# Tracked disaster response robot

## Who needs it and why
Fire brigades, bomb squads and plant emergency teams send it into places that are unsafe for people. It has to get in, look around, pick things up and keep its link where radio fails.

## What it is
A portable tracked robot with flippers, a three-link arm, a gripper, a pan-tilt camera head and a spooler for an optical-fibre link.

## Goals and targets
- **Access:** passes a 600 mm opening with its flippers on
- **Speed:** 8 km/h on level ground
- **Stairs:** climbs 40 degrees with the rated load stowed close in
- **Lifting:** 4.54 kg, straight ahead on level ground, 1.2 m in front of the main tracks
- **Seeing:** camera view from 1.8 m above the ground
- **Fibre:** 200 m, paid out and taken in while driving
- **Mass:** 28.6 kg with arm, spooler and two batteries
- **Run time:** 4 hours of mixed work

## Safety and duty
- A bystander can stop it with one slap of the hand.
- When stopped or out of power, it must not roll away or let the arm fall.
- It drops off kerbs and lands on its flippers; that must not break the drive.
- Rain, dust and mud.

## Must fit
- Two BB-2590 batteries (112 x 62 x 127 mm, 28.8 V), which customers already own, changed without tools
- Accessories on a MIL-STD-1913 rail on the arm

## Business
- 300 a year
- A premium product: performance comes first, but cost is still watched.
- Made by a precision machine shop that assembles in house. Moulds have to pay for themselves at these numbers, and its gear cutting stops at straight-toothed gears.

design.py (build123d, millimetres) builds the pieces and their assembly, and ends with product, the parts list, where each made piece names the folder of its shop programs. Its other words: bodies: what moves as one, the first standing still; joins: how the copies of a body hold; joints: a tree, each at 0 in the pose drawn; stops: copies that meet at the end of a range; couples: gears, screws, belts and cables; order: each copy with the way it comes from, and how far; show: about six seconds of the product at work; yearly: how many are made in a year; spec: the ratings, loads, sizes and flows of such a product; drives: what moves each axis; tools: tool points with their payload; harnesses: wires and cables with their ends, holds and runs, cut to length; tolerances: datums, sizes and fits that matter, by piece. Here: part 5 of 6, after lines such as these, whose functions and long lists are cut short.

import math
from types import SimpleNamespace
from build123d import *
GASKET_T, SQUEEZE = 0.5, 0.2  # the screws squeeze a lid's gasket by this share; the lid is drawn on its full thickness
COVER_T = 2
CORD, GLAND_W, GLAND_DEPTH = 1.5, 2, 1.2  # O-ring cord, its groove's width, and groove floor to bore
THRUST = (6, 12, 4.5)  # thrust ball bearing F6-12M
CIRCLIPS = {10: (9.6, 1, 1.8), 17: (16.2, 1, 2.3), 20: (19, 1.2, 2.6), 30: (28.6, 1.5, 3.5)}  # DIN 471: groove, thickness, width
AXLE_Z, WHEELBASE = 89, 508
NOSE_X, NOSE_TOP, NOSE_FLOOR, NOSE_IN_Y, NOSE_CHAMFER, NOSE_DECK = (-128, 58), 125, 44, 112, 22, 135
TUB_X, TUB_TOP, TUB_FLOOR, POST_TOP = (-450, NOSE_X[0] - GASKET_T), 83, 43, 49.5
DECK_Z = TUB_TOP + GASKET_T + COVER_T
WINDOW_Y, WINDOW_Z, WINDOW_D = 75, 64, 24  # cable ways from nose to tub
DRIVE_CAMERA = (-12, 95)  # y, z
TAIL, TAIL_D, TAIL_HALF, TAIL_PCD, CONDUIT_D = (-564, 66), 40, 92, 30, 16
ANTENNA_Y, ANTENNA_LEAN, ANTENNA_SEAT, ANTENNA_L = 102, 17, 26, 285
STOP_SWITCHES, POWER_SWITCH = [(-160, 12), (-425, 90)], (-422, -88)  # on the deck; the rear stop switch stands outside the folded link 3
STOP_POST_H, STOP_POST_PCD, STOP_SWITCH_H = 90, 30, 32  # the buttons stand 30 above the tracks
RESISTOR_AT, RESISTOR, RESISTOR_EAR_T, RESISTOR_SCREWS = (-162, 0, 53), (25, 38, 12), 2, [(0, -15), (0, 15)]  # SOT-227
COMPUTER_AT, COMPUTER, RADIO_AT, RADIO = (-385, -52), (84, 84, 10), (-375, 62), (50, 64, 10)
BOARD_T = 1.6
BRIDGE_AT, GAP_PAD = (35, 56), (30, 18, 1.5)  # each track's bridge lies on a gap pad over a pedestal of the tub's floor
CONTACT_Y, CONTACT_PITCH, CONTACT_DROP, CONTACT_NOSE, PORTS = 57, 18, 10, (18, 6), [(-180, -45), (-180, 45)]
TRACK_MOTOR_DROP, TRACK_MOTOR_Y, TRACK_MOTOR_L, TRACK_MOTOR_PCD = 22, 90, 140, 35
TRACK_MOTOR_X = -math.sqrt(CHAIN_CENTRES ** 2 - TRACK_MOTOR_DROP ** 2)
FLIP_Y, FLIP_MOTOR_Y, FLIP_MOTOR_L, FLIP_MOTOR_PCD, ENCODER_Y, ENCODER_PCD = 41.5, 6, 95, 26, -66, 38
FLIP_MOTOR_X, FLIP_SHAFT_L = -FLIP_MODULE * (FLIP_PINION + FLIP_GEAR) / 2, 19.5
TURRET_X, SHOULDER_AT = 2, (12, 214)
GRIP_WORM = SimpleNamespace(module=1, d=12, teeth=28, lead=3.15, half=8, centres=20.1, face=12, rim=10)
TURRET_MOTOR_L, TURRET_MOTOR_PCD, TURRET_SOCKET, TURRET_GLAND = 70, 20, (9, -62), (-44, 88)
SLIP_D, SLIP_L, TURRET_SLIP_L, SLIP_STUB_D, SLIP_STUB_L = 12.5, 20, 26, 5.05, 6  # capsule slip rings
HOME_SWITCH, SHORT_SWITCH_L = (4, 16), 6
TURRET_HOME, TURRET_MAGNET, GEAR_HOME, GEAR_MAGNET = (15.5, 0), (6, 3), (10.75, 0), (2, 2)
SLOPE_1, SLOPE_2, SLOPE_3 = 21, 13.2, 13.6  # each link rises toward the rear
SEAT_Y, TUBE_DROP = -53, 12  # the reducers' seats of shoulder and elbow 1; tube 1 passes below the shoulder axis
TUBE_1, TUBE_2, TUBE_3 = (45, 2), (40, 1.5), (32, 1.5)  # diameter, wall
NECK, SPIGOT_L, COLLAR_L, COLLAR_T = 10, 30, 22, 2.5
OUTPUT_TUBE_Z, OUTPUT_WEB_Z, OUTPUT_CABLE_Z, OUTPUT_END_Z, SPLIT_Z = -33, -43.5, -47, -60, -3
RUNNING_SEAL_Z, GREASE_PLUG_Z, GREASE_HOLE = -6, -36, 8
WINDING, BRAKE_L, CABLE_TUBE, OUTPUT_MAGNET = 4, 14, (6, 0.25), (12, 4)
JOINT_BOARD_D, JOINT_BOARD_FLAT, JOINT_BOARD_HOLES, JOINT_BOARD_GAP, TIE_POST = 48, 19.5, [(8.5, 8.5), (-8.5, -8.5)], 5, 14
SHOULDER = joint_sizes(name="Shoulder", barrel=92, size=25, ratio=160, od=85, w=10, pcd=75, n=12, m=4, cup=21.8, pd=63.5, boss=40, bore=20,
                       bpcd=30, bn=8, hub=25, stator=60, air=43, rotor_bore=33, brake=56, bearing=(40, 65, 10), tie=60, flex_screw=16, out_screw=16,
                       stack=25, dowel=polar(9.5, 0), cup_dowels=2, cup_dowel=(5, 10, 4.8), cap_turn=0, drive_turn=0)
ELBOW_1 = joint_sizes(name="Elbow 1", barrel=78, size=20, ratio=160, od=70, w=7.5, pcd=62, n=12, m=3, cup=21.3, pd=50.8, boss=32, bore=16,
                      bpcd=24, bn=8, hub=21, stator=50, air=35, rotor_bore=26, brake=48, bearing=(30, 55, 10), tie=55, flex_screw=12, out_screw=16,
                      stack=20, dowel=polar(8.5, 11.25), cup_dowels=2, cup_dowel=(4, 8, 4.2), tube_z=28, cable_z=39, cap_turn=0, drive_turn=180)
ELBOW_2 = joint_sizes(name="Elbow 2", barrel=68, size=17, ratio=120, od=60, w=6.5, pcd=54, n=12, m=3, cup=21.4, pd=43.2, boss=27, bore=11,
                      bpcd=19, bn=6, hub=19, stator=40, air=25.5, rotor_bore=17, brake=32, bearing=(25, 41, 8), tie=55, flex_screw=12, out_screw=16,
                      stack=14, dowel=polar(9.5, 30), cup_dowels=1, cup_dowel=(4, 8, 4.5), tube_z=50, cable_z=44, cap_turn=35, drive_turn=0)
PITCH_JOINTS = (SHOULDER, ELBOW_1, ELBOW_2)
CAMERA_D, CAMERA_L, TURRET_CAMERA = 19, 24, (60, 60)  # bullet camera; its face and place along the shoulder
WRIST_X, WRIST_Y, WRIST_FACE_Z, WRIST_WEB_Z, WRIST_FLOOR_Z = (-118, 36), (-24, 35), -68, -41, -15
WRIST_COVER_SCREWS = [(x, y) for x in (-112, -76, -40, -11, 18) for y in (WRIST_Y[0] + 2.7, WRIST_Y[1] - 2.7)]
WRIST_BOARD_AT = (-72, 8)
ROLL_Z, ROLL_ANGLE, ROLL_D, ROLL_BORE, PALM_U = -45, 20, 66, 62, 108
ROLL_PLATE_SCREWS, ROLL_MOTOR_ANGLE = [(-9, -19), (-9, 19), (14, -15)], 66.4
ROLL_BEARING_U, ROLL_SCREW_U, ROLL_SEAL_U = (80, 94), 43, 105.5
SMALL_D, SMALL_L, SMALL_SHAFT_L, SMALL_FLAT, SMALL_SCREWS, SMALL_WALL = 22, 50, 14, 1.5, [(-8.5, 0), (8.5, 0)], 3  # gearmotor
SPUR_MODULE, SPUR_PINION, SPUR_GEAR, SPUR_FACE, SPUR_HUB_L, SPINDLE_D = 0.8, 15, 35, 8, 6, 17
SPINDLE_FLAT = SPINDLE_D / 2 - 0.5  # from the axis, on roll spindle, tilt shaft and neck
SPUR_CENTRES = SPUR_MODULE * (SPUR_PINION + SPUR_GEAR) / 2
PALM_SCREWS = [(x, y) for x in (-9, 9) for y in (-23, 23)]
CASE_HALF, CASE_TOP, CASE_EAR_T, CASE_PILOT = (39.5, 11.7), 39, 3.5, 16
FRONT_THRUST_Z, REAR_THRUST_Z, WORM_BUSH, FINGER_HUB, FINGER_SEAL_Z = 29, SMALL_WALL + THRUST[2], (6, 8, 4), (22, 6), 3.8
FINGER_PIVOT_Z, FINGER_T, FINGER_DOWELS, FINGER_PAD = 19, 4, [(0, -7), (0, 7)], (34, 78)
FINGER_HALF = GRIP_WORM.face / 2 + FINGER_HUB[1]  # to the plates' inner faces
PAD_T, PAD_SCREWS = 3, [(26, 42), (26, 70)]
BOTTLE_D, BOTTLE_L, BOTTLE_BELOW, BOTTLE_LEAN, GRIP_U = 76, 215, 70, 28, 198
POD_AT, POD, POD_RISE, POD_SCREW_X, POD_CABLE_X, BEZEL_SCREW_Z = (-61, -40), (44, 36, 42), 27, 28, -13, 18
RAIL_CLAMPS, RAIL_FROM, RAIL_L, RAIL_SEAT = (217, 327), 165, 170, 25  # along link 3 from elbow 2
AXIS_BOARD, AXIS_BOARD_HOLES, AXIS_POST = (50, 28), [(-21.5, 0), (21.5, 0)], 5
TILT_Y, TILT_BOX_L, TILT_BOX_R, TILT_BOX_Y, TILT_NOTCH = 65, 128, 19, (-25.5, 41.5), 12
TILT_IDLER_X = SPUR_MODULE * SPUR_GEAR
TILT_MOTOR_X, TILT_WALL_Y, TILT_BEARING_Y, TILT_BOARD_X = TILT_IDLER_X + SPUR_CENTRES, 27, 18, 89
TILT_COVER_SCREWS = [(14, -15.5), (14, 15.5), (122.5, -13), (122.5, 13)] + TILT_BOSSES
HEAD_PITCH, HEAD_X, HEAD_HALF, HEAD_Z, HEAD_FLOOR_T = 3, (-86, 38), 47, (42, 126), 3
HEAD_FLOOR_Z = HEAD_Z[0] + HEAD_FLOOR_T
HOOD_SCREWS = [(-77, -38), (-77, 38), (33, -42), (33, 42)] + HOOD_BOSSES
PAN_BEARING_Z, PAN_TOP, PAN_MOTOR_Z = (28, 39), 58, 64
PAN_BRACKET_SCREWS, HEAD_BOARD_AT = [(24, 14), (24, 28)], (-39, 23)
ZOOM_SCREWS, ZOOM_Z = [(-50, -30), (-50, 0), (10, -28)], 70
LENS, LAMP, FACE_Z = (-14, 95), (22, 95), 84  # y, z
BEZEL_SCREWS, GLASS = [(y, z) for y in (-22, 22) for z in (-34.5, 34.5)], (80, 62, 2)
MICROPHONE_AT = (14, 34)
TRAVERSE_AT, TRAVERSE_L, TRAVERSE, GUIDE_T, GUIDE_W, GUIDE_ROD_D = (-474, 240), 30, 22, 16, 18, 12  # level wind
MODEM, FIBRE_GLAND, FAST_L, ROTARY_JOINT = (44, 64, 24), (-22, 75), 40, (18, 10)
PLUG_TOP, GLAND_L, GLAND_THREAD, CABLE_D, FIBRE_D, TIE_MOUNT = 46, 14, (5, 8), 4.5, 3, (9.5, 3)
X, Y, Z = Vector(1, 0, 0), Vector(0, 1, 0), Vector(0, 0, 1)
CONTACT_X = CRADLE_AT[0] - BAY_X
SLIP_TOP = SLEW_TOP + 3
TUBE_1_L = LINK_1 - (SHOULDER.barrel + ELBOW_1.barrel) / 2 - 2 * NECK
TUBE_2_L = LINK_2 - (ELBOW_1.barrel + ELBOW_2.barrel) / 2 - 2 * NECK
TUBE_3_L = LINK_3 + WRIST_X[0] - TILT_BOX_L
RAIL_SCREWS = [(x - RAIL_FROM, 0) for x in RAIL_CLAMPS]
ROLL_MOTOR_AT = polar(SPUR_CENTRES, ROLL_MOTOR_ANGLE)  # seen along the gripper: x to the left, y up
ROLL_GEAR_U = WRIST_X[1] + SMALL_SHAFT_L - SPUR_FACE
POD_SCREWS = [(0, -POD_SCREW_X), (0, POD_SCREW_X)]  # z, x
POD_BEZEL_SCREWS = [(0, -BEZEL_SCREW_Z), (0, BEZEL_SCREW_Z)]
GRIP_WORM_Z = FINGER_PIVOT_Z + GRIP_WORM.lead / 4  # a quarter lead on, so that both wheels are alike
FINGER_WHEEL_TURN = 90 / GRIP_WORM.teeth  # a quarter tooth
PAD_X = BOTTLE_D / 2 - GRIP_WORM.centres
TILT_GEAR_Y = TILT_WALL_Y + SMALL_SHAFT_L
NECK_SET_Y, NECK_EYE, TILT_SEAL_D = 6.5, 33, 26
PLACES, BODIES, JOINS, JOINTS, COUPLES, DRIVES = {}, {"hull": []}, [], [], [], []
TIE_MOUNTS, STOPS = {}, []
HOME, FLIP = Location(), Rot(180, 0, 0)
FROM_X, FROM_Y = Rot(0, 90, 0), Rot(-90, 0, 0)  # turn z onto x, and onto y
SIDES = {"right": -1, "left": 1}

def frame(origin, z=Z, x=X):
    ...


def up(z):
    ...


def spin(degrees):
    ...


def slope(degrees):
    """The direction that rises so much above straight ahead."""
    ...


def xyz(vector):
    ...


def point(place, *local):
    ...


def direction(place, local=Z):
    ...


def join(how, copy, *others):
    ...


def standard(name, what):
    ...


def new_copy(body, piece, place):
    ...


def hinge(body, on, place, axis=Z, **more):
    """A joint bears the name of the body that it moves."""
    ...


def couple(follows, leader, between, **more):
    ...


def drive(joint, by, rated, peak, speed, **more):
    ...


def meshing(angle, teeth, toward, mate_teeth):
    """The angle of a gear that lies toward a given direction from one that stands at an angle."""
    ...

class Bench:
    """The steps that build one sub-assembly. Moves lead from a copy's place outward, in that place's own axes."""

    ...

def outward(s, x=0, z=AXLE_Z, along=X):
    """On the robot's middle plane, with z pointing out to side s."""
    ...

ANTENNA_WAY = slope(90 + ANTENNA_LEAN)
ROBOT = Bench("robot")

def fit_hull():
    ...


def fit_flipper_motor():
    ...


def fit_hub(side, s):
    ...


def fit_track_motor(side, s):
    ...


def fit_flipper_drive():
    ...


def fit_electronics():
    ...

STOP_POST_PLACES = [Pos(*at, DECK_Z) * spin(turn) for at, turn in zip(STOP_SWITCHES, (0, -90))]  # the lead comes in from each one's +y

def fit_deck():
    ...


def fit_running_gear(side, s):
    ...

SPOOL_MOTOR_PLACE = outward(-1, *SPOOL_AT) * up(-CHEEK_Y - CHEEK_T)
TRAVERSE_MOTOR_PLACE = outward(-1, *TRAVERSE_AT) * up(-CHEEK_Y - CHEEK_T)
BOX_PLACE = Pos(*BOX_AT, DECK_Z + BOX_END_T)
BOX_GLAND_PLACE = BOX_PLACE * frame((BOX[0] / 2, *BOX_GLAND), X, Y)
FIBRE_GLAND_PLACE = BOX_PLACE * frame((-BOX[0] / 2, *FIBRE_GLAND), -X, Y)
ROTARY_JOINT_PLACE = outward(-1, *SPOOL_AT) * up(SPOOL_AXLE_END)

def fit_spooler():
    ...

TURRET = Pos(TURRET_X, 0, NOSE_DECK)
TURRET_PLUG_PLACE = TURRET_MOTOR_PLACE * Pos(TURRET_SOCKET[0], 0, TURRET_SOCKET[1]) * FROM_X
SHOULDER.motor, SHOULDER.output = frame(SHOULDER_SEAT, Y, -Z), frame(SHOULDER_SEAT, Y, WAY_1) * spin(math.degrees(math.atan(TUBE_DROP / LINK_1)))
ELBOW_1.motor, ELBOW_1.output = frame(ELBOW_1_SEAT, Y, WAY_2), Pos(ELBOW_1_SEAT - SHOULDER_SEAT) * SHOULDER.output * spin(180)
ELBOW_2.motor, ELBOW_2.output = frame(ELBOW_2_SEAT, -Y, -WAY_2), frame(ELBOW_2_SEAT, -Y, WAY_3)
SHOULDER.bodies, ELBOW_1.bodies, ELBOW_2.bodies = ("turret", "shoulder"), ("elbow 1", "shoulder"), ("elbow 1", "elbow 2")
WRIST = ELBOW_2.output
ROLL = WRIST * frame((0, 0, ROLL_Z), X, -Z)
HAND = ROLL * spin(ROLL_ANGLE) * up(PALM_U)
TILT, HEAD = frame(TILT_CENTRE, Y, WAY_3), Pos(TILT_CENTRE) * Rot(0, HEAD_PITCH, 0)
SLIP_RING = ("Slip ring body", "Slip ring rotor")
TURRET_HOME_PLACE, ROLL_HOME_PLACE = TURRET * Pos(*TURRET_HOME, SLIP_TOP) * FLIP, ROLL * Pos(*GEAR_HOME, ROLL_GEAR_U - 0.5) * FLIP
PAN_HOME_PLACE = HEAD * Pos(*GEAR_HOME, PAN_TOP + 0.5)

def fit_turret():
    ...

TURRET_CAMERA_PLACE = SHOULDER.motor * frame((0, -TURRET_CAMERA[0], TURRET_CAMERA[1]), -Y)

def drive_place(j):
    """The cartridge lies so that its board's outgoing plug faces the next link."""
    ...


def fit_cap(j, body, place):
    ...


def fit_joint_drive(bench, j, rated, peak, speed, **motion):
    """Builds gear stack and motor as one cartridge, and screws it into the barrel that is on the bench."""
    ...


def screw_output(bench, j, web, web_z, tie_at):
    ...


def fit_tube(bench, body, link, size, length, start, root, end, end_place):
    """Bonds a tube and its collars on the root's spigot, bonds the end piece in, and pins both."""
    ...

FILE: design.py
def fit_links():
    fit_joint_drive(ROBOT, SHOULDER, 130, 200, 25, axis=Z, range=[-21, 199])  # 1.25 N m x 160 at 65 %; the payload at full reach asks 128
    link = Bench("link 1")
    root = link.fit("shoulder", "Link 1 root", SHOULDER.output)
    join("press", link.fit("shoulder", "Grease plug", SHOULDER.output * Pos(0, SHOULDER.barrel / 2, GREASE_PLUG_Z) * FROM_Y, Z * 10), root)
    start = SHOULDER.output * frame((SHOULDER.barrel / 2 + NECK, -TUBE_DROP, OUTPUT_TUBE_Z), X, Z)
    fit_tube(link, "shoulder", "Link 1", TUBE_1, TUBE_1_L, start, root, "Link 1 end", ELBOW_1.output)
    ROBOT.add(link, SHOULDER.output, Z * -45)
    screw_output(ROBOT, SHOULDER, "Link 1 root-1", OUTPUT_WEB_Z, (28, -TUBE_DROP))

    link = Bench("link 2")
    root = link.fit("elbow 1", "Link 2 root", ELBOW_1.motor)
    start = ELBOW_1.motor * frame((ELBOW_1.barrel / 2 + NECK, 0, ELBOW_1.tube_z), X, Z)
    fit_tube(link, "elbow 1", "Link 2", TUBE_2, TUBE_2_L, start, root, "Link 2 end", ELBOW_2.motor)
    fit_joint_drive(link, ELBOW_1, 62, 100, 35, axis=-Z, range=[0, 340], after={"shoulder": 70})
    fit_joint_drive(link, ELBOW_2, 14, 42, 45, axis=-Z, range=[0, 340], after={"shoulder": 70, "elbow 1": 170})
    ROBOT.add(link, ELBOW_1.motor, Z * 45)
    screw_output(ROBOT, ELBOW_1, "Link 1 end-1", OUTPUT_WEB_Z, (27, 0))
    fit_cap(ELBOW_1, "elbow 1", ELBOW_1.motor * up(ELBOW_1.end_z))

    link = Bench("link 3")
    root = link.fit("elbow 2", "Wrist housing", WRIST)
    start = WRIST * frame((0, 0, OUTPUT_TUBE_Z), -X, Z)
    fit_tube(link, "elbow 2", "Link 3", TUBE_3, TUBE_3_L, start * up(-WRIST_X[0]), root, "Tilt box", TILT)
    tube = Bench("link 3 tube")
    tube.steps = link.steps[1]["steps"]
    last_collar = tube.steps.pop()
    for distance in RAIL_CLAMPS:
        join("clamp", tube.fit("elbow 2", "Rail clamp", start * up(distance), Z * 340), "Link 3 tube-1")
        tube.screws("elbow 2", "Cap", 3, 16, start * Pos(8, -23, distance) * FROM_X)
    tube.steps.append(last_collar)
    rail = WRIST * frame((-RAIL_FROM, RAIL_SEAT, OUTPUT_TUBE_Z), Y, -X)
    link.fit("elbow 2", "Accessory rail", rail, Z * 20)
    link.screws("elbow 2", "Button", 4, 10, rail, RAIL_SCREWS, 3.5)
    fit_tilt(link)
    ROBOT.add(link, WRIST, Z * -45)
    screw_output(ROBOT, ELBOW_2, root, WRIST_WEB_Z, (-28, 0))


def fit_spur_gear(bench, body, place, *moves, endless=True):
    """The set screw is started first, and slides along the shaft's flat."""
    unit = Bench(body + " gear " + str(len(PLACES.get("Spur gear", ()))))
    gear = unit.fit(body, "Spur gear", place)
    unit.screws(body, "Set", 3, 4, place * Pos(SPINDLE_FLAT + 4, 0, SPUR_FACE + SPUR_HUB_L / 2) * FROM_X)
    if endless:
        join("glue", unit.fit(body, standard("Gear magnet", "MAGNET {}x{}".format(*GEAR_MAGNET)), place * Pos(*GEAR_HOME), Z * -5), gear)
    bench.add(unit, place, *moves)
    return gear


def fit_axis_motor(bench, case, rotor, place, phase):
    motor = bench.motor((case, rotor), "Axis motor", place, Z * -70, turn=phase)
    bench.screws(case, "Button", 2.5, 6, place, SMALL_SCREWS, SMALL_WALL)
    pinion = bench.fit(rotor, "Spur pinion", place * up(SMALL_SHAFT_L - SPUR_FACE) * spin(phase), Z * 15)
    join("glue", pinion, motor[1])
    return motor, pinion


def fit_cover(bench, name, place, face, way, points):
    for piece, thickness in ((" gasket", GASKET_T), (" cover", COVER_T)):
        bench.fit("elbow 2", name + piece, place * up(min(face, face + way * thickness)), Z * (10 * way))
        face += way * thickness
    bench.screws("elbow 2", "Button", 2.5, 8, place, points, face, way)


def fit_axis_board(bench, body, place, travel):
    bench.fit(body, "Axis board", place, Z * travel)
    bench.screws(body, "Cap", 2, 6, place, AXIS_BOARD_HOLES, BOARD_T)


ROLL_MOTOR_PLACE = ROLL * Pos(*ROLL_MOTOR_AT, WRIST_X[1]) * spin(ROLL_MOTOR_ANGLE + 90)
ROLL_SLIP_PLACE = ROLL * up(WRIST_X[1] + SLIP_L / 2)
WRIST_BOARD_PLACE = WRIST * Pos(*WRIST_BOARD_AT, WRIST_FLOOR_Z - AXIS_POST) * FLIP
POD_PLACE = WRIST * Pos(POD_AT[0], WRIST_Y[1], POD_AT[1])
POD_FACE = POD_PLACE * frame((POD[0] / 2 - 3, POD_RISE, 0), X, Y)

def fit_wrist():
    link, turned_roll = "elbow 2", ROLL * spin(ROLL_ANGLE)
    fit_axis_board(ROBOT, link, WRIST_BOARD_PLACE, 55)
    pod = Bench("camera pod")
    pod.fit(link, "Camera pod", POD_PLACE)
    join("glue", pod.fit(link, "Pod bezel", POD_FACE, Z * 15), pod.fit(link, "Camera", POD_FACE * up(3), Z * 35))
    pod.screws(link, "Button", 2.5, 8, POD_FACE, POD_BEZEL_SCREWS, 3)
    ROBOT.add(pod, POD_PLACE, Y * 20)
    ROBOT.screws(link, "Button", 3, 8, POD_PLACE * FROM_Y, [p[::-1] for p in POD_SCREWS], 3)

    unit = Bench("roll motor")
    plate = unit.fit(link, "Roll plate", ROLL)
    phase = meshing(ROLL_ANGLE, SPUR_GEAR, ROLL_MOTOR_ANGLE, SPUR_PINION) - ROLL_MOTOR_ANGLE - 90
    motor, pinion = fit_axis_motor(unit, link, "roll motor", ROLL_MOTOR_PLACE, phase)
    ring, stub = unit.unit((link, "roll"), SLIP_RING, ROLL_SLIP_PLACE, Z * 30)
    join("glue", unit.fit(link, "Home switch", ROLL_HOME_PLACE, Z * -20), plate)
    ROBOT.add(unit, ROLL, Z * 55)
    ROBOT.screws(link, "Button", 4, 10, ROLL, ROLL_PLATE_SCREWS, WRIST_X[1] + SMALL_WALL)

    unit = Bench("roll spindle")
    housing = unit.fit(link, "Roll housing", ROLL)
    rings = [unit.bearing("6806", ("roll", link), ROLL * up(u), Z * way) for u, way in zip(ROLL_BEARING_U, (-55, 20))]
    sealed = Bench("sealed spindle")
    spindle = sealed.fit("roll", "Roll spindle", turned_roll)
    sealed.o_ring("roll", 60 - 2 * GLAND_DEPTH, ROLL * up(ROLL_SEAL_U), Z * 5)
    unit.add(sealed, ROLL, Z * 70)
    unit.circlip("roll", 30, ROLL * up(ROLL_BEARING_U[0] - CIRCLIPS[30][1]), spindle, Z * -45)
    gear = fit_spur_gear(unit, "roll", turned_roll * up(ROLL_GEAR_U), Z * -20)
    ROBOT.add(unit, ROLL, Z * 25)
    for angle in range(0, 360, 90):
        ROBOT.screws(link, "Button", 3, 5, ROLL * spin(angle) * Pos(ROLL_D / 2, 0, ROLL_SCREW_U) * FROM_X)
    join("glue", housing, *[outer for _, outer in rings])
    join("glue", spindle, gear, *[inner for inner, _ in rings])
    join("glue", ring, plate)
    join("glue", stub, spindle)
    hinge("roll", link, ROLL, after={"shoulder": 70, "elbow 1": 90})
    hinge("roll motor", link, ROLL_MOTOR_PLACE)
    couple("roll motor", "roll", (pinion, gear), ratio=-SPUR_GEAR / SPUR_PINION)
    drive("roll", motor, 5, 7, 75)


def fit_gripper():
    back = Bench("palm")
    palm = back.fit("roll", "Palm", HAND)
    motor = back.motor(("roll", "grip worm"), "Fast motor", HAND, Z * -20, turn=-90)
    back.screws("roll", "Button", 2.5, 6, HAND, SMALL_SCREWS, SMALL_WALL)
    thrust = (("grip worm", "roll"), ("Thrust ring", "Thrust seat"))
    rear_ring, seat = back.unit(*thrust, HAND * up(REAR_THRUST_Z) * FLIP, Z * -20)
    join("glue", palm, seat)
    ROBOT.add(back, HAND, Z * 55)

    hand, half = Bench("hand"), GRIP_WORM.face / 2
    case = hand.fit("roll", "Gripper case", HAND)
    join("press", case, hand.fit("roll", "Worm bush", HAND * up(FRONT_THRUST_Z + THRUST[2]), Z * -40))
    front_ring, seat = hand.unit(*thrust, HAND * up(FRONT_THRUST_Z), Z * -40)
    join("glue", case, seat)
    wheels = []
    for body, side, flip in (("finger", HOME, HOME), ("second finger", spin(180), FLIP)):
        pivot, finger = HAND * side * Pos(GRIP_WORM.centres, 0, FINGER_PIVOT_Z) * Rot(90, 0, 0), Bench(body)
        wheels += hand.put([new_copy(body, "Finger wheel", pivot * flip * up(-half) * spin(-FINGER_WHEEL_TURN))], HAND, [Z * -40])
        for k, face in enumerate((pivot * up(half), pivot * FLIP * up(half)), 1):
            sealed = Bench(f"{body} hub {k}")
            sealed.fit(body, "Finger hub", face)
            sealed.o_ring(body, FINGER_HUB[0] - 2 * GLAND_DEPTH, face * up(FINGER_SEAL_Z), Z * 5)
            hand.add(sealed, face, Z * 25)
        plates = [finger.fit(body, "Finger plate", pivot * up(-FINGER_HALF - FINGER_T))]
        jaw = finger.fit(body, "Finger block", pivot, Z * 15)
        plates.append(finger.fit(body, "Finger plate", pivot * up(FINGER_HALF), Z * 10))
        for way in (-1, 1):
            finger.screws(body, "Button", 3, 10, pivot, PAD_SCREWS, way * (FINGER_HALF + FINGER_T), way)
        join("glue", finger.fit(body, "Finger pad", pivot * frame((PAD_X, 0, 0), X, Y), Z * -10), jaw)
        hand.add(finger, pivot, Y * 40)
        for d, at in zip((6, 3, 3), [(0, 0)] + FINGER_DOWELS):
            join("glue", hand.dowel(body, d, 32, pivot * Pos(*at, -FINGER_HALF - FINGER_T), Z * 40), wheels[-1], *plates)
        hinge(body, "roll", pivot, -Z, range=[-27.4, 65])
    worm = hand.fit("grip worm", "Grip worm", HAND * up(GRIP_WORM_Z), Z * -40, lead=GRIP_WORM.lead, at=point(HAND))
    join("glue", worm, front_ring, rear_ring)
    ROBOT.add(hand, HAND, Z * 20)
    ROBOT.screws("roll", "Cap", 3, 12, HAND, PALM_SCREWS, SMALL_WALL + CASE_EAR_T)
    hinge("grip worm", "roll", HAND)
    couple("grip worm", "finger", (worm, wheels[0]), ratio=-GRIP_WORM.teeth)
    couple("second finger", "grip worm", (wheels[1], worm), ratio=-1 / GRIP_WORM.teeth)
    drive("finger", motor, 11, 16, 24)


TILT_MOTOR_PLACE = TILT * Pos(TILT_MOTOR_X, 0, TILT_WALL_Y) * spin(90)
TILT_BOARD_PLACE = TILT * Pos(TILT_BOARD_X, 0, TILT_WALL_Y - AXIS_POST) * FLIP


def fit_tilt(bench):
    link, angle = "elbow 2", 180 + HEAD_PITCH - SLOPE_3
    shaft_place, teeth_z = TILT * spin(angle), TILT_GEAR_Y - SPUR_FACE
    rings = [bench.bearing("6803", ("tilt", link), TILT * up(z), Z * way) for z, way in ((-TILT_BEARING_Y, -15), (TILT_BEARING_Y - 5, 35))]
    bench.add(head(), HEAD, Z * 40)
    shaft = bench.fit("tilt", "Tilt shaft", shaft_place, Z * 70)
    bench.screws("tilt", "Set", 4, 5, HEAD * spin(180) * FROM_X, [(0, -NECK_SET_Y), (0, NECK_SET_Y)], SPINDLE_FLAT + 5)
    bench.circlip("tilt", SPINDLE_D, shaft_place * up(-TILT_BEARING_Y - CIRCLIPS[SPINDLE_D][1]), shaft, Z * -30)
    gear = fit_spur_gear(bench, "tilt", shaft_place * up(TILT_GEAR_Y) * FLIP, Z * -20, endless=False)
    idler_angle, idler_place = meshing(angle, SPUR_GEAR, 0, SPUR_GEAR), TILT * Pos(TILT_IDLER_X, 0, teeth_z)
    motor, pinion = fit_axis_motor(bench, link, "tilt motor", TILT_MOTOR_PLACE, meshing(idler_angle, SPUR_GEAR, 0, SPUR_PINION) - 90)
    pin = bench.dowel(link, 6, 22, idler_place * up(SPUR_FACE - 22), Z * 25)
    unit = Bench("tilt idler")
    idler = unit.fit("tilt idler", "Idler gear", idler_place * spin(idler_angle))
    inner, outer = unit.bearing("686", (link, "tilt idler"), idler_place * up(1.5), Z * 10)
    bench.add(unit, TILT, Z * 12)
    fit_axis_board(bench, link, TILT_BOARD_PLACE, 55)
    for face, way in zip(TILT_BOX_Y, (-1, 1)):
        fit_cover(bench, "Tilt", TILT, face, way, TILT_COVER_SCREWS)
    join("glue", "Tilt box-1", pin)
    join("press", "Tilt box-1", *[outer for _, outer in rings])
    join("glue", shaft, gear, *[inner for inner, _ in rings])
    join("press", pin, inner)
    join("press", idler, outer)
    hinge("tilt", link, TILT, range=[-189, 31])
    hinge("tilt idler", link, idler_place)
    hinge("tilt motor", link, TILT_MOTOR_PLACE)
    couple("tilt idler", "tilt", (idler, gear), ratio=-1)
    couple("tilt motor", "tilt idler", (pinion, idler), ratio=-SPUR_GEAR / SPUR_PINION)
    drive("tilt", motor, 2, 2.5, 75)  # the controller limits it to what the idler's bearing carries


PAN_MOTOR_PLACE = HEAD * Pos(0, SPUR_CENTRES, PAN_MOTOR_Z) * FLIP
HEAD_BOARD_PLACE = HEAD * Pos(*HEAD_BOARD_AT, HEAD_FLOOR_Z + AXIS_POST)


def head():
    bench, unit = Bench("head"), Bench("head floor")
    bench.fit("tilt", "Neck", HEAD)
    for side in (HOME, spin(180)):
        bench.o_ring("tilt", TILT_SEAL_D, HEAD * side * FROM_Y * up(TILT_NOTCH - GLAND_DEPTH / 2), Z * 5)
    floor = unit.fit("pan", "Head floor", HEAD)
    rings = [unit.bearing("6803", ("tilt", "pan"), HEAD * up(z), Z * way) for z, way in zip(PAN_BEARING_Z, (-10, 15))]
    fit_axis_board(unit, "pan", HEAD_BOARD_PLACE, 10)
    bench.add(unit, HEAD, Z * 35)
    gear = fit_spur_gear(bench, "tilt", HEAD * up(PAN_TOP) * spin(90) * FLIP, Z * -20)
    ring, stub = bench.unit(("tilt", "pan"), SLIP_RING, HEAD * up(PAN_TOP), Z * 25)
    unit = Bench("pan motor")
    bracket = unit.fit("pan", "Pan bracket", HEAD)
    join("glue", unit.fit("pan", "Short home switch", PAN_HOME_PLACE, Z * 15), bracket)
    motor, pinion = fit_axis_motor(unit, "pan", "pan motor", PAN_MOTOR_PLACE, -meshing(90, SPUR_GEAR, 90, SPUR_PINION))
    bench.add(unit, HEAD, Z * 25)
    bench.screws("pan", "Sealing", 3, 8, HEAD, PAN_BRACKET_SCREWS, HEAD_Z[0], -1)
    bench.fit("pan", "Lamp", HEAD, Z * 60)
    bench.screws("pan", "Button", 3, 8, HEAD, PAN_BRACKET_SCREWS, PAN_MOTOR_Z + 3)
    bench.several("pan", "Camera spacer", HEAD, ZOOM_SCREWS, HEAD_FLOOR_Z, 1, Z * 20)
    bench.fit("pan", "Zoom camera", HEAD, Z * 50)
    bench.screws("pan", "Sealing", 3, 35, HEAD, ZOOM_SCREWS, HEAD_Z[0], -1)
    join("press", floor, *[outer for _, outer in rings])
    join("glue", "Neck-1", gear, *[inner for inner, _ in rings])
    join("glue", ring, "Neck-1")
    join("glue", stub, bracket)
    hinge("pan", "tilt", HEAD)
    hinge("pan motor", "pan", PAN_MOTOR_PLACE, -Z)
    couple("pan motor", "pan", (pinion, gear), ratio=SPUR_GEAR / SPUR_PINION)
    drive("pan", motor, 5, 7, 75)
    hood, face = Bench("head hood"), HEAD * frame((HEAD_X[1], 0, FACE_Z), X, Y)
    hood.fit("pan", "Head hood", HEAD)
    hood.fit("pan", "Window gasket", face, Z * 10)
    hood.fit("pan", "Head window", face * up(GASKET_T * (1 - SQUEEZE)), Z * 10)
    hood.fit("pan", "Head bezel", face, Z * 10)
    hood.screws("pan", "Button", 2.5, 8, face, BEZEL_SCREWS, 5)
    hood.fit("pan", "Microphone", HEAD * Pos(*MICROPHONE_AT, HEAD_Z[1]), Z * 10)
    bench.fit("pan", "Head gasket", HEAD * up(HEAD_FLOOR_Z), Z * 85)
    bench.add(hood, HEAD, Z * 85)
    bench.screws("pan", "Button", 3, 10, HEAD, HOOD_SCREWS, HEAD_Z[0], -1)
    return bench


def close_arm():
    for j in (SHOULDER, ELBOW_2):
        fit_cap(j, j.bodies[0], j.motor * up(j.end_z) * spin(j.cap_turn))
    for j in (SHOULDER, ELBOW_1):
        fit_cap(j, j.bodies[1], j.output * up(OUTPUT_END_Z) * FLIP)
    fit_cover(ROBOT, "Wrist", WRIST, WRIST_FACE_Z, -1, WRIST_COVER_SCREWS)


fit_hull()
for side, s in SIDES.items():
    fit_hub(side, s)
fit_flipper_drive()
fit_flipper_motor()
for side, s in SIDES.items():
    fit_track_motor(side, s)
fit_electronics()
fit_turret()
fit_deck()
fit_spooler()
fit_links()
fit_wrist()
fit_gripper()
close_arm()
for side, s in SIDES.items():
    fit_running_gear(side, s)
GRIP = HAND * up(GRIP_U - PALM_U)
ROBOT.put([new_copy("bottle", "Bottle", GRIP * Rot(-BOTTLE_LEAN, 0, 0) * FROM_Y * up(-BOTTLE_BELOW))], GRIP, [Z * 80])
JOINTS.append({"name": "bottle", "type": "slide", "on": "roll", "moves": "bottle", "at": point(GRIP), "axis": direction(GRIP), "range": [0, 80], "loose": True})


# ================================================================ wiring
# Rails
#   VBAT  two packs, 28.8 V, each through a 15 A fuse and a MOSFET diode
#   VAUX  VBAT through a 2.5 A fuse and the power switch (J17): drive camera, and the +24V and +5V converters
#   VRUN  VAUX through the watchdog's switch and both stop switches in series (J12). Without it the relay opens, the bridges of tracks,
#         flippers, shoulder and elbows are shut off by their enable pins, and all six spring brakes close, whatever controllers and motors do
#   VHOLD  VRUN through a 1 A fuse, on a wire of its own up the arm (J19): it alone feeds the joints' brakes and wakes their bridges
#   VBRAKE  VRUN through a 1 A fuse: the brakes of tracks and flippers
#   VM    VBAT through the stop relay, 30 A: all drives
#   VARM  VM through a 12 A fuse to the shoulder (J10), with a CAN pair and a video pair (J19). In the turret's slip ring, way n is pin n
#         of the shoulder's J1: the pairs on 1 to 4, VHOLD on 9, VARM on the six other odd ways, GND on the seven other even ones
#   VLINK  VARM through a 6 A fuse on a joint board, to the next one;  VWRIST  through a 3 A fuse, to the axis boards
#   VCAM  VARM through a 0.5 A fuse: turret camera;  +24V, 0.6 A: modem, and on the axis boards cameras and lamp
#   +5V, 2 A: computer, radio, compass, encoders;  +3V3: logic
# Loads; wires are listed with their lasting current
#   track and flipper motors, brakes, encoders, thermistors: main board (J3 to J8); the bridges limit at 20 A and 15 A, and report current and faults
#   a track's bridge is four 2.8 milliohm MOSFETs and a shunt: it loses 4 W at 16.7 A, and runs about 20 K over the hull
#   the pack diodes take no current back, so above 34.5 V a comparator burns the braking energy in the resistor (J18), 540 W
#   turret motor J9, spool and traverse motors J16, computer J13, compass J14, modem J15
#   shoulder and elbow motors with Hall sensors: J3 of their joint boards, which read the output's ring magnet;  turret camera J4, brake J5
#   roll, finger, tilt and pan motors with encoders and home switches: J3 and J4 of the axis boards;  cameras J5, lamp and microphone J6
#   each arm board has a video switch, which puts its camera on the pair
def motor_nets(name, logic):
    return [name + "_A", name + "_B", logic, "GND", name + "_ENC_A", name + "_ENC_B"]


def brake_nets(name):
    return ["VBRAKE", name + "_BRAKE"] + motor_nets(name, "+5V")[2:]


def track_nets(name):
    return brake_nets(name) + [name + "_HEAT", "GND"]


PAIRS = ["CAN_H", "CAN_L", "VIDEO_P", "VIDEO_N"]
BUS = ["VWRIST", "GND"] + PAIRS
CAMERA_NETS = ["GND", "CAMERA_P", "CAMERA_N"]
# reference: series, place, angle, nets
MAIN_SOCKETS = {
    "J1": ("XT30", (-58, -66.5), 90, ["GND", "PACK_R"]),
    "J2": ("XT30", (-58, 57.5), 90, ["GND", "PACK_L"]),
    "J3": ("XT60", (BRIDGE_AT[0], 76), 0, ["RIGHT_A", "RIGHT_B"]),
    "J4": ("GH", (60, 50), 90, track_nets("RIGHT")),
    "J5": ("XT60", (BRIDGE_AT[0], -76), 180, ["LEFT_A", "LEFT_B"]),
    "J6": ("GH", (60, -51), 90, track_nets("LEFT")),
    "J7": ("XT30", (58, -34), 90, ["FLIPPER_A", "FLIPPER_B"]),
    "J8": ("GH", (60, -16), 90, brake_nets("FLIPPER")),
    "J9": ("PH", (60, 33), 90, motor_nets("TURRET", "+5V")),
    "J10": ("XT30", (58, 15), 90, ["GND", "VARM"]),
    "J11": ("GH", (56, -2), 90, ["VAUX", "GND", "DRIVE_VIDEO_P", "DRIVE_VIDEO_N"]),
    "J12": ("PH", (60, 66), 90, ["STOP_IN", "STOP_LINK", "STOP_LINK", "VRUN"]),
    "J13": ("PH", (-60, -32), 90, ["+5V", "GND", "HOST_TX", "HOST_RX", "VIDEO_P", "VIDEO_N", "DRIVE_VIDEO_P", "DRIVE_VIDEO_N", "LINK_P", "LINK_N"]),
    "J14": ("GH", (-60, 12), 90, ["+5V", "GND", "COMPASS_TX", "COMPASS_RX"]),
    "J15": ("GH", (28, -11.4), 90, ["+24V", "GND", "LINK_P", "LINK_N", "GND"]),  # five ways, so that the camera's plug doesn't fit
    "J16": ("GH", (28, 24), 90, motor_nets("SPOOL", "+5V") + motor_nets("TRAVERSE", "+5V")),
    "J17": ("PH", (-60, -10), 90, ["SWITCH_IN", "VAUX"]),
    "J18": ("XT30", (46, 2), 90, ["DUMP", "VDUMP"]),
    "J19": ("GH", (52, 30), 90, PAIRS + ["VHOLD", "+5V", "GND", "TURRET_HOME"]),
}
JOINT_SOCKETS = {
    "J1": ("PHD", (17.5, 1), 90, PAIRS + ["VARM", "GND"] * 2 + ["VHOLD", "GND"] + ["VARM", "GND"] * 4),
    "J2": ("PHD", (-18, 0), 90, BUS + ["VLINK", "GND"] * 2 + ["VHOLD", "GND"]),
    "J3": ("PHD", (0, 15), 180, [f"PHASE_{phase}" for phase in "UUVVWW"] + ["+3V3", "GND", "HALL_U", "HALL_V", "HALL_W", "WINDING_HEAT"]),
    "J4": ("GH", (0, -18.5), 0, ["VCAM"] + CAMERA_NETS),
    "J5": ("GH", (11.5, 14.8), 0, ["VHOLD", "BRAKE"]),
}
AXIS_SOCKETS = {
    "J1": ("PHD", (9, -10), 0, BUS + BUS[:2]),
    "J2": ("PHD", (-9, -10), 0, BUS + BUS[:2]),
    "J3": ("GH", (9, 9.5), 0, motor_nets("FIRST", "+3V3") + ["+3V3", "GND", "HOME"]),
    "J4": ("GH", (9, 0.5), 0, motor_nets("SECOND", "+3V3")),
    "J5": ("GH", (-9, 9.5), 0, ["+24V"] + CAMERA_NETS),
    "J6": ("GH", (-9, 0.5), 0, ["+24V", "LAMP_RETURN", "MICROPHONE", "GND"]),
}
SOCKETS = {"Main board": MAIN_SOCKETS, "Joint board": JOINT_SOCKETS, "Axis board": AXIS_SOCKETS}

# Wires pin by pin: size and colour, amps
PACK_WIRES = [("AWG16 PTFE black", 10), ("AWG16 PTFE red", 10)]
DRIVE_WIRES = [("AWG16 PTFE red", 6), ("AWG16 PTFE black", 6)]
TRACK_WIRES = [("AWG14 PTFE red", 16.7), ("AWG14 PTFE black", 16.7)]
HOLD_WIRES = [("AWG26 PTFE orange", 0.6), ("AWG26 PTFE brown", 0.6)]
BRAKE_WIRES = [("AWG26 PTFE orange", 0.2), ("AWG26 PTFE brown", 0.2)]
PHASE_WIRES = [(f"AWG24 PTFE {colour}", 2.5) for colour in ("red", "white", "black") for _ in range(2)]
SIGNAL_WIRES = [(f"AWG28 PTFE {colour}", 0.1) for colour in ("yellow", "green", "white", "blue")]
SENSOR_WIRES = [(f"AWG28 PTFE {colour}", 0.05) for colour in ("red", "black", "yellow", "green", "blue", "white")]
FEED_PAIR = [("AWG24 PTFE red", 2), ("AWG24 PTFE black", 2)]
FEED_WIRES = SIGNAL_WIRES + FEED_PAIR * 2 + HOLD_WIRES[:1] + FEED_PAIR[1:] + FEED_PAIR * 4
LINK_WIRES = SIGNAL_WIRES + [("AWG24 PTFE red", 3), ("AWG24 PTFE black", 3)] * 2 + HOLD_WIRES[:1]
LIGHT_WIRES = FEED_PAIR + SIGNAL_WIRES
FINE_WIRES = [("AWG28 PTFE red", 0.7), ("AWG28 PTFE black", 0.7)] + SIGNAL_WIRES
AFTER_THREADING = {"fitted_in_place": True}
HARNESSES = []


def flexing(wires):
    """Fine-stranded, to lie loose in a joint's tube; they are plugged in so that they lie straight at the middle of its range."""
    return [(kind.replace("PTFE", "PTFE flex"), amps) for kind, amps in wires]


def plug(board, ref, **more):
    return {"board": board, "ref": ref, "keyed": "numbered sleeve", **more}


def main_plug(ref, **more):
    return plug("Main board-1", ref, **more)


def lead(copy, place, at, out, by="lead", row=None, pitch=1.6):
    end = {"on": copy, "by": by, "at": point(place, *at), "out": direction(place, out)}
    return end | ({"row": direction(place, row)} if row else {}) | ({"pitch": pitch} if by == "solder" else {})


def home_lead(number, place):
    return lead(f"Home switch-{number}", place, (0, 0, HOME_SWITCH[1]), Z)


def socket(copy, place, at, out, by, row=None):
    return {**lead(copy, place, at, out, by, row), "keyed": "numbered sleeve"}


def way(place, *points):
    return [point(place, *p) for p in points]


def tied(name, d):
    mount, place = TIE_MOUNTS[name]
    return {"tie": mount, "at": point(place, 0, 0, TIE_MOUNT[1] + d / 2), "along": direction(place, X)}


def gland(copy, place):
    return {"by": copy, "at": point(place, 0, 0, GLAND_L / 2), "along": direction(place)}


def nets_of(end):
    return SOCKETS[end["board"].rpartition("-")[0]][end["ref"]][3]


def harness(name, after, ends, runs, *links, holds={}, nets={}, pinned=()):
    """A link is (board's plug, other end, its wires, and the first of the plug's pins if that isn't 1); pinned wires name their own pins."""
    wires = list(pinned)
    for start, end, kinds, first in ((*link, 1)[:4] for link in links):
        names = (nets.get(start) or nets_of(ends[start]))[first - 1:]
        taken = sum(wire[2].startswith(end + ".") for wire in wires)
        if "board" in ends[end]:
            names = [a if a == b else f"{a}>{b}" for a, b in zip(names, nets_of(ends[end])[taken:])]
        wires += [[names[k], f"{start}.{first + k}", f"{end}.{taken + k + 1}", *kind] for k, kind in enumerate(kinds)]
    HARNESSES.append({"name": name, "after": after, "ends": ends, "holds": holds, "runs": runs, "wires": wires})


def named_holds(route):
    holds = {f"hold{k}": stop for k, stop in enumerate(route) if isinstance(stop, dict)}
    return holds, ["a", *[f"hold{k}" if isinstance(stop, dict) else stop for k, stop in enumerate(route)], "b"]


def loom(name, after, wires, start, *route, cover="twisted", between_holds=None, nets=None, first=1):
    """Wires from one end to the other; the route lists free lengths, points and holds, and last the far end."""
    holds, via = named_holds(route[:-1])
    runs = [{"via": via, "cover": cover} if cover else via]
    if between_holds:
        a, b = (via.index(hold) for hold in list(holds)[1:3])
        runs = [via[:a + 1], {"via": via[a:b + 1], "cover": between_holds}, via[b:]]
    harness(name, after, {"a": start, "b": route[-1]}, runs, ("a", "b", wires, first), holds=holds, nets={"a": nets})


def cable(name, after, kind, d, amps, start, *route):
    holds, via = named_holds(route[:-1])
    cores = zip(nets_of(start) if "board" in start else (), ("brown", "white", "blue", "black", "grey", "pink"))
    cores = [[net, str(k), str(k), colour, amps if k < 3 else 0.05] for k, (net, colour) in enumerate(cores, 1)]
    HARNESSES.append({"name": name, "after": after, "ends": {"a": start, "b": route[-1]}, "holds": holds, "runs": [via],
                      "cables": [{"kind": kind, "d": d, "from": "a", "to": "b", **({"cores": cores} if cores else {"amps": amps})}]})


def window(s):
    return [TUB_X[1], s * WINDOW_Y, WINDOW_Z]


def beside_board(s):
    return [[-211, s * 104, 55], [-180, s * 84, 51]]


def arm_plug(kind, out, **more):
    """One half of a pair at which the arm parts from the hull; the trunk's slack lets it come up through the lid."""
    by, x = {"power": ("XT30", 18), "signals": ("JST SM 8", -3)}[kind]
    return {"by": by, "at": [x, -32, 116], "out": xyz(out), "row": xyz(X), **more}


def wire_drives():
    rear = TRACK_MOTOR_L - TRACK_MOTOR_Y
    ends = {"power": main_plug("J3"), "encoder": main_plug("J4"), "supply": main_plug("J10"), "pairs": main_plug("J19"),
            "motor": lead("Track motor-1", HOME, (TRACK_MOTOR_X, rear, AXLE_Z - TRACK_MOTOR_DROP), Y),
            **{"arm_" + kind: arm_plug(kind, -Y, mates="Arm pigtail." + kind) for kind in ("power", "signals")}}
    holds = {"tie": tied("left trunk", 6.8), "fork": {"at": [-106, 76, 66], "along": [1, 0, 0]},
             "tape": {"by": "tape", "on": "Flipper motor-1", "at": [FLIP_MOTOR_X, -4, AXLE_Z + 20], "along": [1, -1, 0]}}
    runs = [["power", 78, *beside_board(1), "tie"], ["encoder", 65, [-186, 56, 70], "tie"], ["supply", 90, [-188, 24, 76], [-178, 55, 58], "tie"],
            ["pairs", 80, [-192, 42, 68], [-178, 62, 52], "tie"],
            {"via": ["tie", 60, window(1), "fork"], "cover": "braid"}, ["fork", 36, "motor"],
            {"via": ["fork", 155, [-60, 72, 75], [-56, 45, 112], [-53, 15, 113], "tape"], "cover": "braid"},
            ["tape", 145, [-30, -26, 113], [-24, -62, 119], [0, -76, 120], "arm_power"], {"via": ["tape", 95, [-26, -26, 113], [-18, -56, 119], "arm_signals"], "cover": "twisted"}]
    harness("Left trunk", "Radio-1", ends, runs, ("power", "motor", TRACK_WIRES), ("encoder", "motor", BRAKE_WIRES + SENSOR_WIRES),
            ("supply", "arm_power", PACK_WIRES), ("pairs", "arm_signals", SIGNAL_WIRES + HOLD_WIRES[:1] + SENSOR_WIRES[:3]), holds=holds)

    ends = {"power": main_plug("J5"), "encoder": main_plug("J6"), "flipper_power": main_plug("J7"), "angle": main_plug("J8"), "video": main_plug("J11"),
            "motor": lead("Track motor-2", HOME, (TRACK_MOTOR_X, -rear, AXLE_Z + TRACK_MOTOR_DROP), -Y),
            "flipper": lead("Flipper motor-1", HOME, (FLIP_MOTOR_X - 16, -80, AXLE_Z), -X),
            "flipper_encoder": lead("Flipper encoder body-1", outward(1, along=slope(135)), (22.5, 0, ENCODER_Y - 5), X),
            "camera": lead("Camera-1", HOME, (NOSE_X[1] - CAMERA_L, *DRIVE_CAMERA), -X)}
    holds = {"tie": tied("right trunk", 7), "fork": {"at": [-106, -74, 98], "along": [1, 0, 1]},
             "tape": {"by": "tape", "on": "Flipper motor-1", "at": [FLIP_MOTOR_X, -56, AXLE_Z + 19], "along": [1, 0, 0]}}
    runs = [["power", 78, *beside_board(-1), "tie"], ["encoder", 60, [-186, -56, 70], "tie"], ["flipper_power", 80, [-190, -34, 76], [-178, -58, 62], "tie"],
            ["angle", 90, [-186, -18, 68], [-176, -55, 54], "tie"], ["video", 110, [-188, -5, 72], [-172, -50, 50], "tie"],
            {"via": ["tie", 80, window(-1), "fork"], "cover": "braid"}, ["fork", 40, "motor"], ["fork", 45, [-80, -80, 95], "flipper"],
            ["fork", 65, [-80, -72, 102], "tape"], ["tape", 40, "flipper_encoder"], {"via": ["tape", 105, [0, -35, 106], "camera"], "cover": "twisted"}]
    harness("Right trunk", "Radio-1", ends, runs, ("power", "motor", TRACK_WIRES), ("encoder", "motor", BRAKE_WIRES + SENSOR_WIRES), ("flipper_power", "flipper", DRIVE_WIRES),
            ("angle", "flipper", BRAKE_WIRES), ("angle", "flipper_encoder", SIGNAL_WIRES, 3), ("video", "camera", SIGNAL_WIRES), holds=holds)

    ends = {"ring": lead("Turret slip ring body-1", TURRET, (0, 0, SLIP_TOP - TURRET_SLIP_L), -Z), "home": home_lead(1, TURRET_HOME_PLACE),
            **{kind: arm_plug(kind, Y, mates="Left trunk.arm_" + kind, **AFTER_THREADING) for kind in ("power", "signals")}}
    # two crimp splices side by side, each in its own heat-shrink: 1 gathers the ring's GND leads into one tail, 2 its VARM leads
    ends["splices"] = {"by": "splice", "at": xyz(Vector(ends["power"]["at"]) + Y * 26), "along": xyz(-Y), "row": xyz(X), "pitch": 5}
    supply, signals = MAIN_SOCKETS["J10"][3], MAIN_SOCKETS["J19"][3]
    goes_to = {net: f"{end}.{pin}" for end, nets in (("signals", signals[:5]), ("splices", supply)) for pin, net in enumerate(nets, 1)}
    ring_leads = [[net, f"ring.{n}", goes_to[net], *wire] for n, (net, wire) in enumerate(zip(JOINT_SOCKETS["J1"][3], FEED_WIRES), 1)]
    runs = [["ring", 32, "splices"], ["splices", 16, "power"], ["ring", 31, "signals"], ["signals", 50, [TURRET_X + TURRET_HOME[0], 0, NOSE_DECK], "home"]]
    harness("Arm pigtail", "@turret", ends, runs, ("splices", "power", PACK_WIRES), ("home", "signals", SENSOR_WIRES[:3]),
            nets={"splices": supply, "home": signals[5:]}, pinned=ring_leads)
    loom("Turret motor lead", "Turret plug-1", LIGHT_WIRES, main_plug("J9", **AFTER_THREADING), 58, [-182, 40, 70], tied("turret lead", 3.1), 180, [-128, 72, 71], [-70, 83, 84], [-46, 88, 118],
         gland("Small gland-1", Pos(*TURRET_GLAND, NOSE_DECK)), 70, [-36, 94, 163],
         lead("Turret motor-1", TURRET_PLUG_PLACE, (0, 0, PLUG_TOP), Z, "M12 8") | {"drawn": "Turret plug-1"}, cover="shrink")

def wire_tub():
    under, computer, radio = DECK_Z - COVER_T, Pos(*COMPUTER_AT, POST_TOP + COMPUTER[2]), Pos(*RADIO_AT, POST_TOP + RADIO[2])
    conduit = lambda y, z: [[x, y, TAIL[1] + z] for x in (TUB_X[0] + 5, TAIL[0] + 16)]
    for k, (side, s) in enumerate(SIDES.items(), 1):
        loom(f"Pack lead {side}", "Radio-1", PACK_WIRES, main_plug(f"J{k}"), 120, [-311, s * 76, 77], [-318, s * 98, 64], [-334, s * 82, 56],
             lead(f"Battery contact-{k}", HOME, (CONTACT_X, s * CONTACT_Y, under), -Z, "solder", pitch=4))
        cable(f"Antenna cable {side}", "Radio-1", "coax", 1.4, 0.1, socket("Radio-1", radio, (-18, s * 7, 0), Z, "U.FL") | {"exit": xyz(-X)}, 320,
              *conduit(s * 2.5, -2), [TAIL[0], s * 25, TAIL[1] - 4], lead(f"Antenna-{k}", outward(s, *TAIL, ANTENNA_WAY), (ANTENNA_SEAT - 9, 0, ANTENNA_Y), -X))
    loom("Modem port lead", "Radio-1", SIGNAL_WIRES, main_plug("J15"), 95, [-226, -20, 72], [-218, -42, 70], [-198, -44, 70], lead("Payload port-1", HOME, (*PORTS[0], DECK_Z - 7), -Z, "solder"))
    loom("Spool port lead", "Radio-1", FINE_WIRES * 2, main_plug("J16"), 90, [-226, 26, 72], [-218, 46, 70], [-198, 44, 70], lead("Payload port-2", HOME, (*PORTS[1], DECK_Z - 7), -Z, "solder"))
    ends, holds = {"board": main_plug("J12")}, {"lid_tape": {"by": "tape", "on": "Deck lid-1", "at": [-290, 98, under - 1.2], "along": [-1, 0, 0]}}
    for k, (name, post) in enumerate(zip(("front", "rear"), STOP_POST_PLACES), 1):
        ends[name] = lead(f"Stop switch-{k}", post, (0, 0, STOP_POST_H - 12), -Z)
        holds[name + "_tape"] = {"by": "tape", "on": "Deck lid-1", "at": point(post, 0, 26, -COVER_T - 1.2), "along": direction(post, -Y)}
    front, rear = (point(post, 0, 2, -7) for post in STOP_POST_PLACES)
    runs = [{"via": ["board", 95, [-175, 66, 79], [-140, 58, 77], "front_tape", 106, front, "front"], "cover": "twisted"},
            {"via": ["board", 112, [-212, 80, 78], "lid_tape", 111, [-345, 96, 79], "rear_tape", 106, rear, "rear"], "cover": "twisted"}]
    harness("Stop switch leads", "Stop switch-2", ends, runs, ("board", "front", FEED_PAIR), ("board", "rear", FEED_PAIR, 3), holds=holds)
    loom("Power switch lead", "Radio-1", FEED_PAIR, main_plug("J17"), 75, {"by": "tape", "on": "Computer-1", "at": point(computer, 14, 22, 1.2), "along": [1, 0, 0]}, 100,
         lead("Power switch-1", Pos(*POWER_SWITCH, DECK_Z), (6, 0, -10), X, "solder", Y, 4))
    loom("Resistor lead", "Radio-1", DRIVE_WIRES[::-1], main_plug("J18"), 44, [-200, 4, 78],
         lead("Brake resistor-1", Pos(*RESISTOR_AT), (-RESISTOR[0] / 2, 0, 10), -X, "solder", Y, 8), cover=None)
    loom("Computer lead", "Radio-1", LIGHT_WIRES + SIGNAL_WIRES, main_plug("J13"), 60, [-333, -36, 76], socket("Computer-1", computer, (33, 10, 0), Z, "JST PH 10", Y))
    loom("Compass lead", "Radio-1", SIGNAL_WIRES, main_plug("J14"), 60, tied("tail", 2), 230, *conduit(0, 3), lead("Compass-1", HOME, (TAIL[0], -20, TAIL[1] + 10), Y))
    cable("Radio cable", "Radio-1", "USB cable", 2.4, 0.5, socket("Computer-1", computer, (0, 36, 0), Z, "JST GH 4", X), 75, [-380, 12, 79], socket("Radio-1", radio, (0, -24, 0), Z, "JST GH 4", X))


def wire_spooler():
    plugs = [lead(f"Payload plug-{k}", HOME, (*port, DECK_Z + PLUG_TOP), Z, "M12 12") | {"on": f"Payload port-{k}", "drawn": f"Payload plug-{k}", "keyed": "numbered sleeve"}
             for k, port in enumerate(PORTS, 1)]
    modem = BOX_PLACE * up(8 + MODEM[2])
    cable("Modem cable", "Payload plug-1", "4x0.25 screened cable", CABLE_D, 0.1, plugs[0], 100, gland("Cable gland-1", BOX_GLAND_PLACE), 130,
          socket("Fibre modem-1", modem, (8, 8, 0), Z, "JST XH 4", Y) | AFTER_THREADING)
    ends = {"plug": plugs[1], "spool": lead("Spool motor-1", SPOOL_MOTOR_PLACE, (0, -SMALL_D / 2, 6 - FAST_L), -Y),
            "traverse": lead("Traverse motor-1", TRAVERSE_MOTOR_PLACE, (SMALL_D / 2, 0, 6 - TRAVERSE_L), X)}
    runs = [{"via": via, "cover": "shrink"} for via in (["plug", 115, "box", 118, "cheek"], ["cheek", 77, "spool"], ["cheek", 115, "traverse"])]
    harness("Spool cable", "Payload plug-1", ends, runs, ("plug", "spool", FINE_WIRES), ("plug", "traverse", FINE_WIRES, 7),
            holds={"box": tied("modem box", CABLE_D), "cheek": tied("cheek", CABLE_D)}, nets={"plug": MAIN_SOCKETS["J16"][3]})
    cable("Fibre pigtail", "Payload plug-1", "black fibre", FIBRE_D, 0, lead("Rotary joint-1", ROTARY_JOINT_PLACE, (0, -ROTARY_JOINT[0] / 2, 6), -Y), 175, [-388, -48, 180],
          gland("Small gland-2", FIBRE_GLAND_PLACE), 83, lead("Fibre modem-1", modem, (5, FIBRE_GLAND[0], 0), Z, "weld"))  # a fusion splice to the modem's pigtail


def over_board(j):
    """From the plug on the link's side of a joint board, outward round the board's rim."""
    return way(j.motor, (22, 0, j.board_z + 14.5), (26.5, 0, j.board_z + 5), (max(27.5, j.brake / 2 + 3), 0, j.board_z - 5))


def into_tube(j, length):
    """From a joint board's other plug to its tie post, and on through the cable tube."""
    x, y = JOINT_BOARD_HOLES[1]
    post = {"tie": f"Tie post-{PITCH_JOINTS.index(j) + 1}", "at": point(j.motor, x, y + 3.6, j.board_z + BOARD_T + TIE_POST - 1.5), "along": direction(j.motor, X)}
    return [post, length, *way(j.motor, (0, 0, j.board_z + 7), (0, 0, j.bearing_z - 3))]


def wire_joints():
    for k, j in enumerate(PITCH_JOINTS, 1):
        at, side = drive_place(j), max(j.brake / 2, JOINT_BOARD_FLAT) + 2.1
        ends = {"board": plug(f"Joint board-{k}", "J3", **AFTER_THREADING),
                "stator": lead(f"{j.name} stator-1", at, (0, j.lead_r - 0.3, j.motor_z + 5 + j.stack + WINDING), (Z + Y * 0.35).normalized(), row=X)}
        harness(j.name + " motor leads", f"Joint board-{k}", ends, [["board", j.stack + 35, *way(at, (0, 19, j.board_z + 14), (0, 22, j.board_z + 2), (0, side, j.brake_z + 4)), "stator"]],
                ("board", "stator", PHASE_WIRES + SENSOR_WIRES))
        loom(j.name + " brake lead", f"Joint board-{k}", BRAKE_WIRES, plug(f"Joint board-{k}", "J5"), 33, *way(at, (10, 18, j.board_z + 12), (8, 21, j.board_z + 1)),
             lead(f"{j.name} brake-1", at, (4, 13, j.brake_z + BRAKE_L), (Z + Y * 2).normalized()), cover=None)
    j = SHOULDER
    loom("Shoulder feed", "@Shoulder cartridge", FEED_WIRES, plug("Joint board-1", "J1", **AFTER_THREADING), 60, *over_board(j), lead("Turret slip ring rotor-1", TURRET, (0, 0, SLIP_TOP + SLIP_STUB_L), Z), cover=None)
    loom("Turret camera lead", "@Shoulder cartridge", SIGNAL_WIRES, plug("Joint board-1", "J4"), 45, *way(j.motor, (0, -24, j.board_z + 15), (0, -28, j.board_z)),
         lead("Camera-2", TURRET_CAMERA_PLACE, (0, 0, -CAMERA_L), -Z))
    post, length, *tube = into_tube(ELBOW_1, 175)
    loom("Link 1 loom", TIE_MOUNTS["Elbow 1"][0], flexing(LINK_WIRES), plug("Joint board-1", "J2"), 15, *into_tube(j, 185), *way(j.output, (8, -4, -55)), tied("Shoulder", 3.2), 560,
         *way(j.output, (50, -TUBE_DROP, OUTPUT_CABLE_Z)), *way(ELBOW_1.output, (43, 0, OUTPUT_CABLE_Z)), tied("Elbow 1", 3.2), length,
         *way(ELBOW_1.output, (8, 0, -55)), *tube[::-1], post, 17, plug("Joint board-2", "J1", **AFTER_THREADING), between_holds="braid", first=3)
    loom("Link 2 loom", "@Elbow 2 cartridge", LINK_WIRES, plug("Joint board-2", "J2"), 655, *over_board(ELBOW_1), *way(ELBOW_1.motor, (38, 0, ELBOW_1.cable_z)),
         *way(ELBOW_2.motor, (34, 0, ELBOW_2.cable_z)), *over_board(ELBOW_2)[::-1], plug("Joint board-3", "J1", **AFTER_THREADING), cover="braid", first=3)
    loom("Wrist loom", "@roll motor", flexing(LIGHT_WIRES), plug("Joint board-3", "J2", **AFTER_THREADING), 13, *into_tube(ELBOW_2, 165), *way(WRIST, (-8, 0, -53)), tied("Elbow 2", 2.6), 55,
         *way(WRIST, (-55, 14, -44)), plug("Axis board-3", "J1"), cover=None)


def axis_leads(name, after, board, motor, motor_route, home, home_route):
    harness(name, after, {"board": plug(board, "J3"), "motor": motor, "home": home}, [{"via": ["board", *motor_route, "motor"], "cover": "twisted"}, ["board", *home_route, "home"]],
            ("board", "motor", FINE_WIRES), ("board", "home", SENSOR_WIRES[:3], 7))
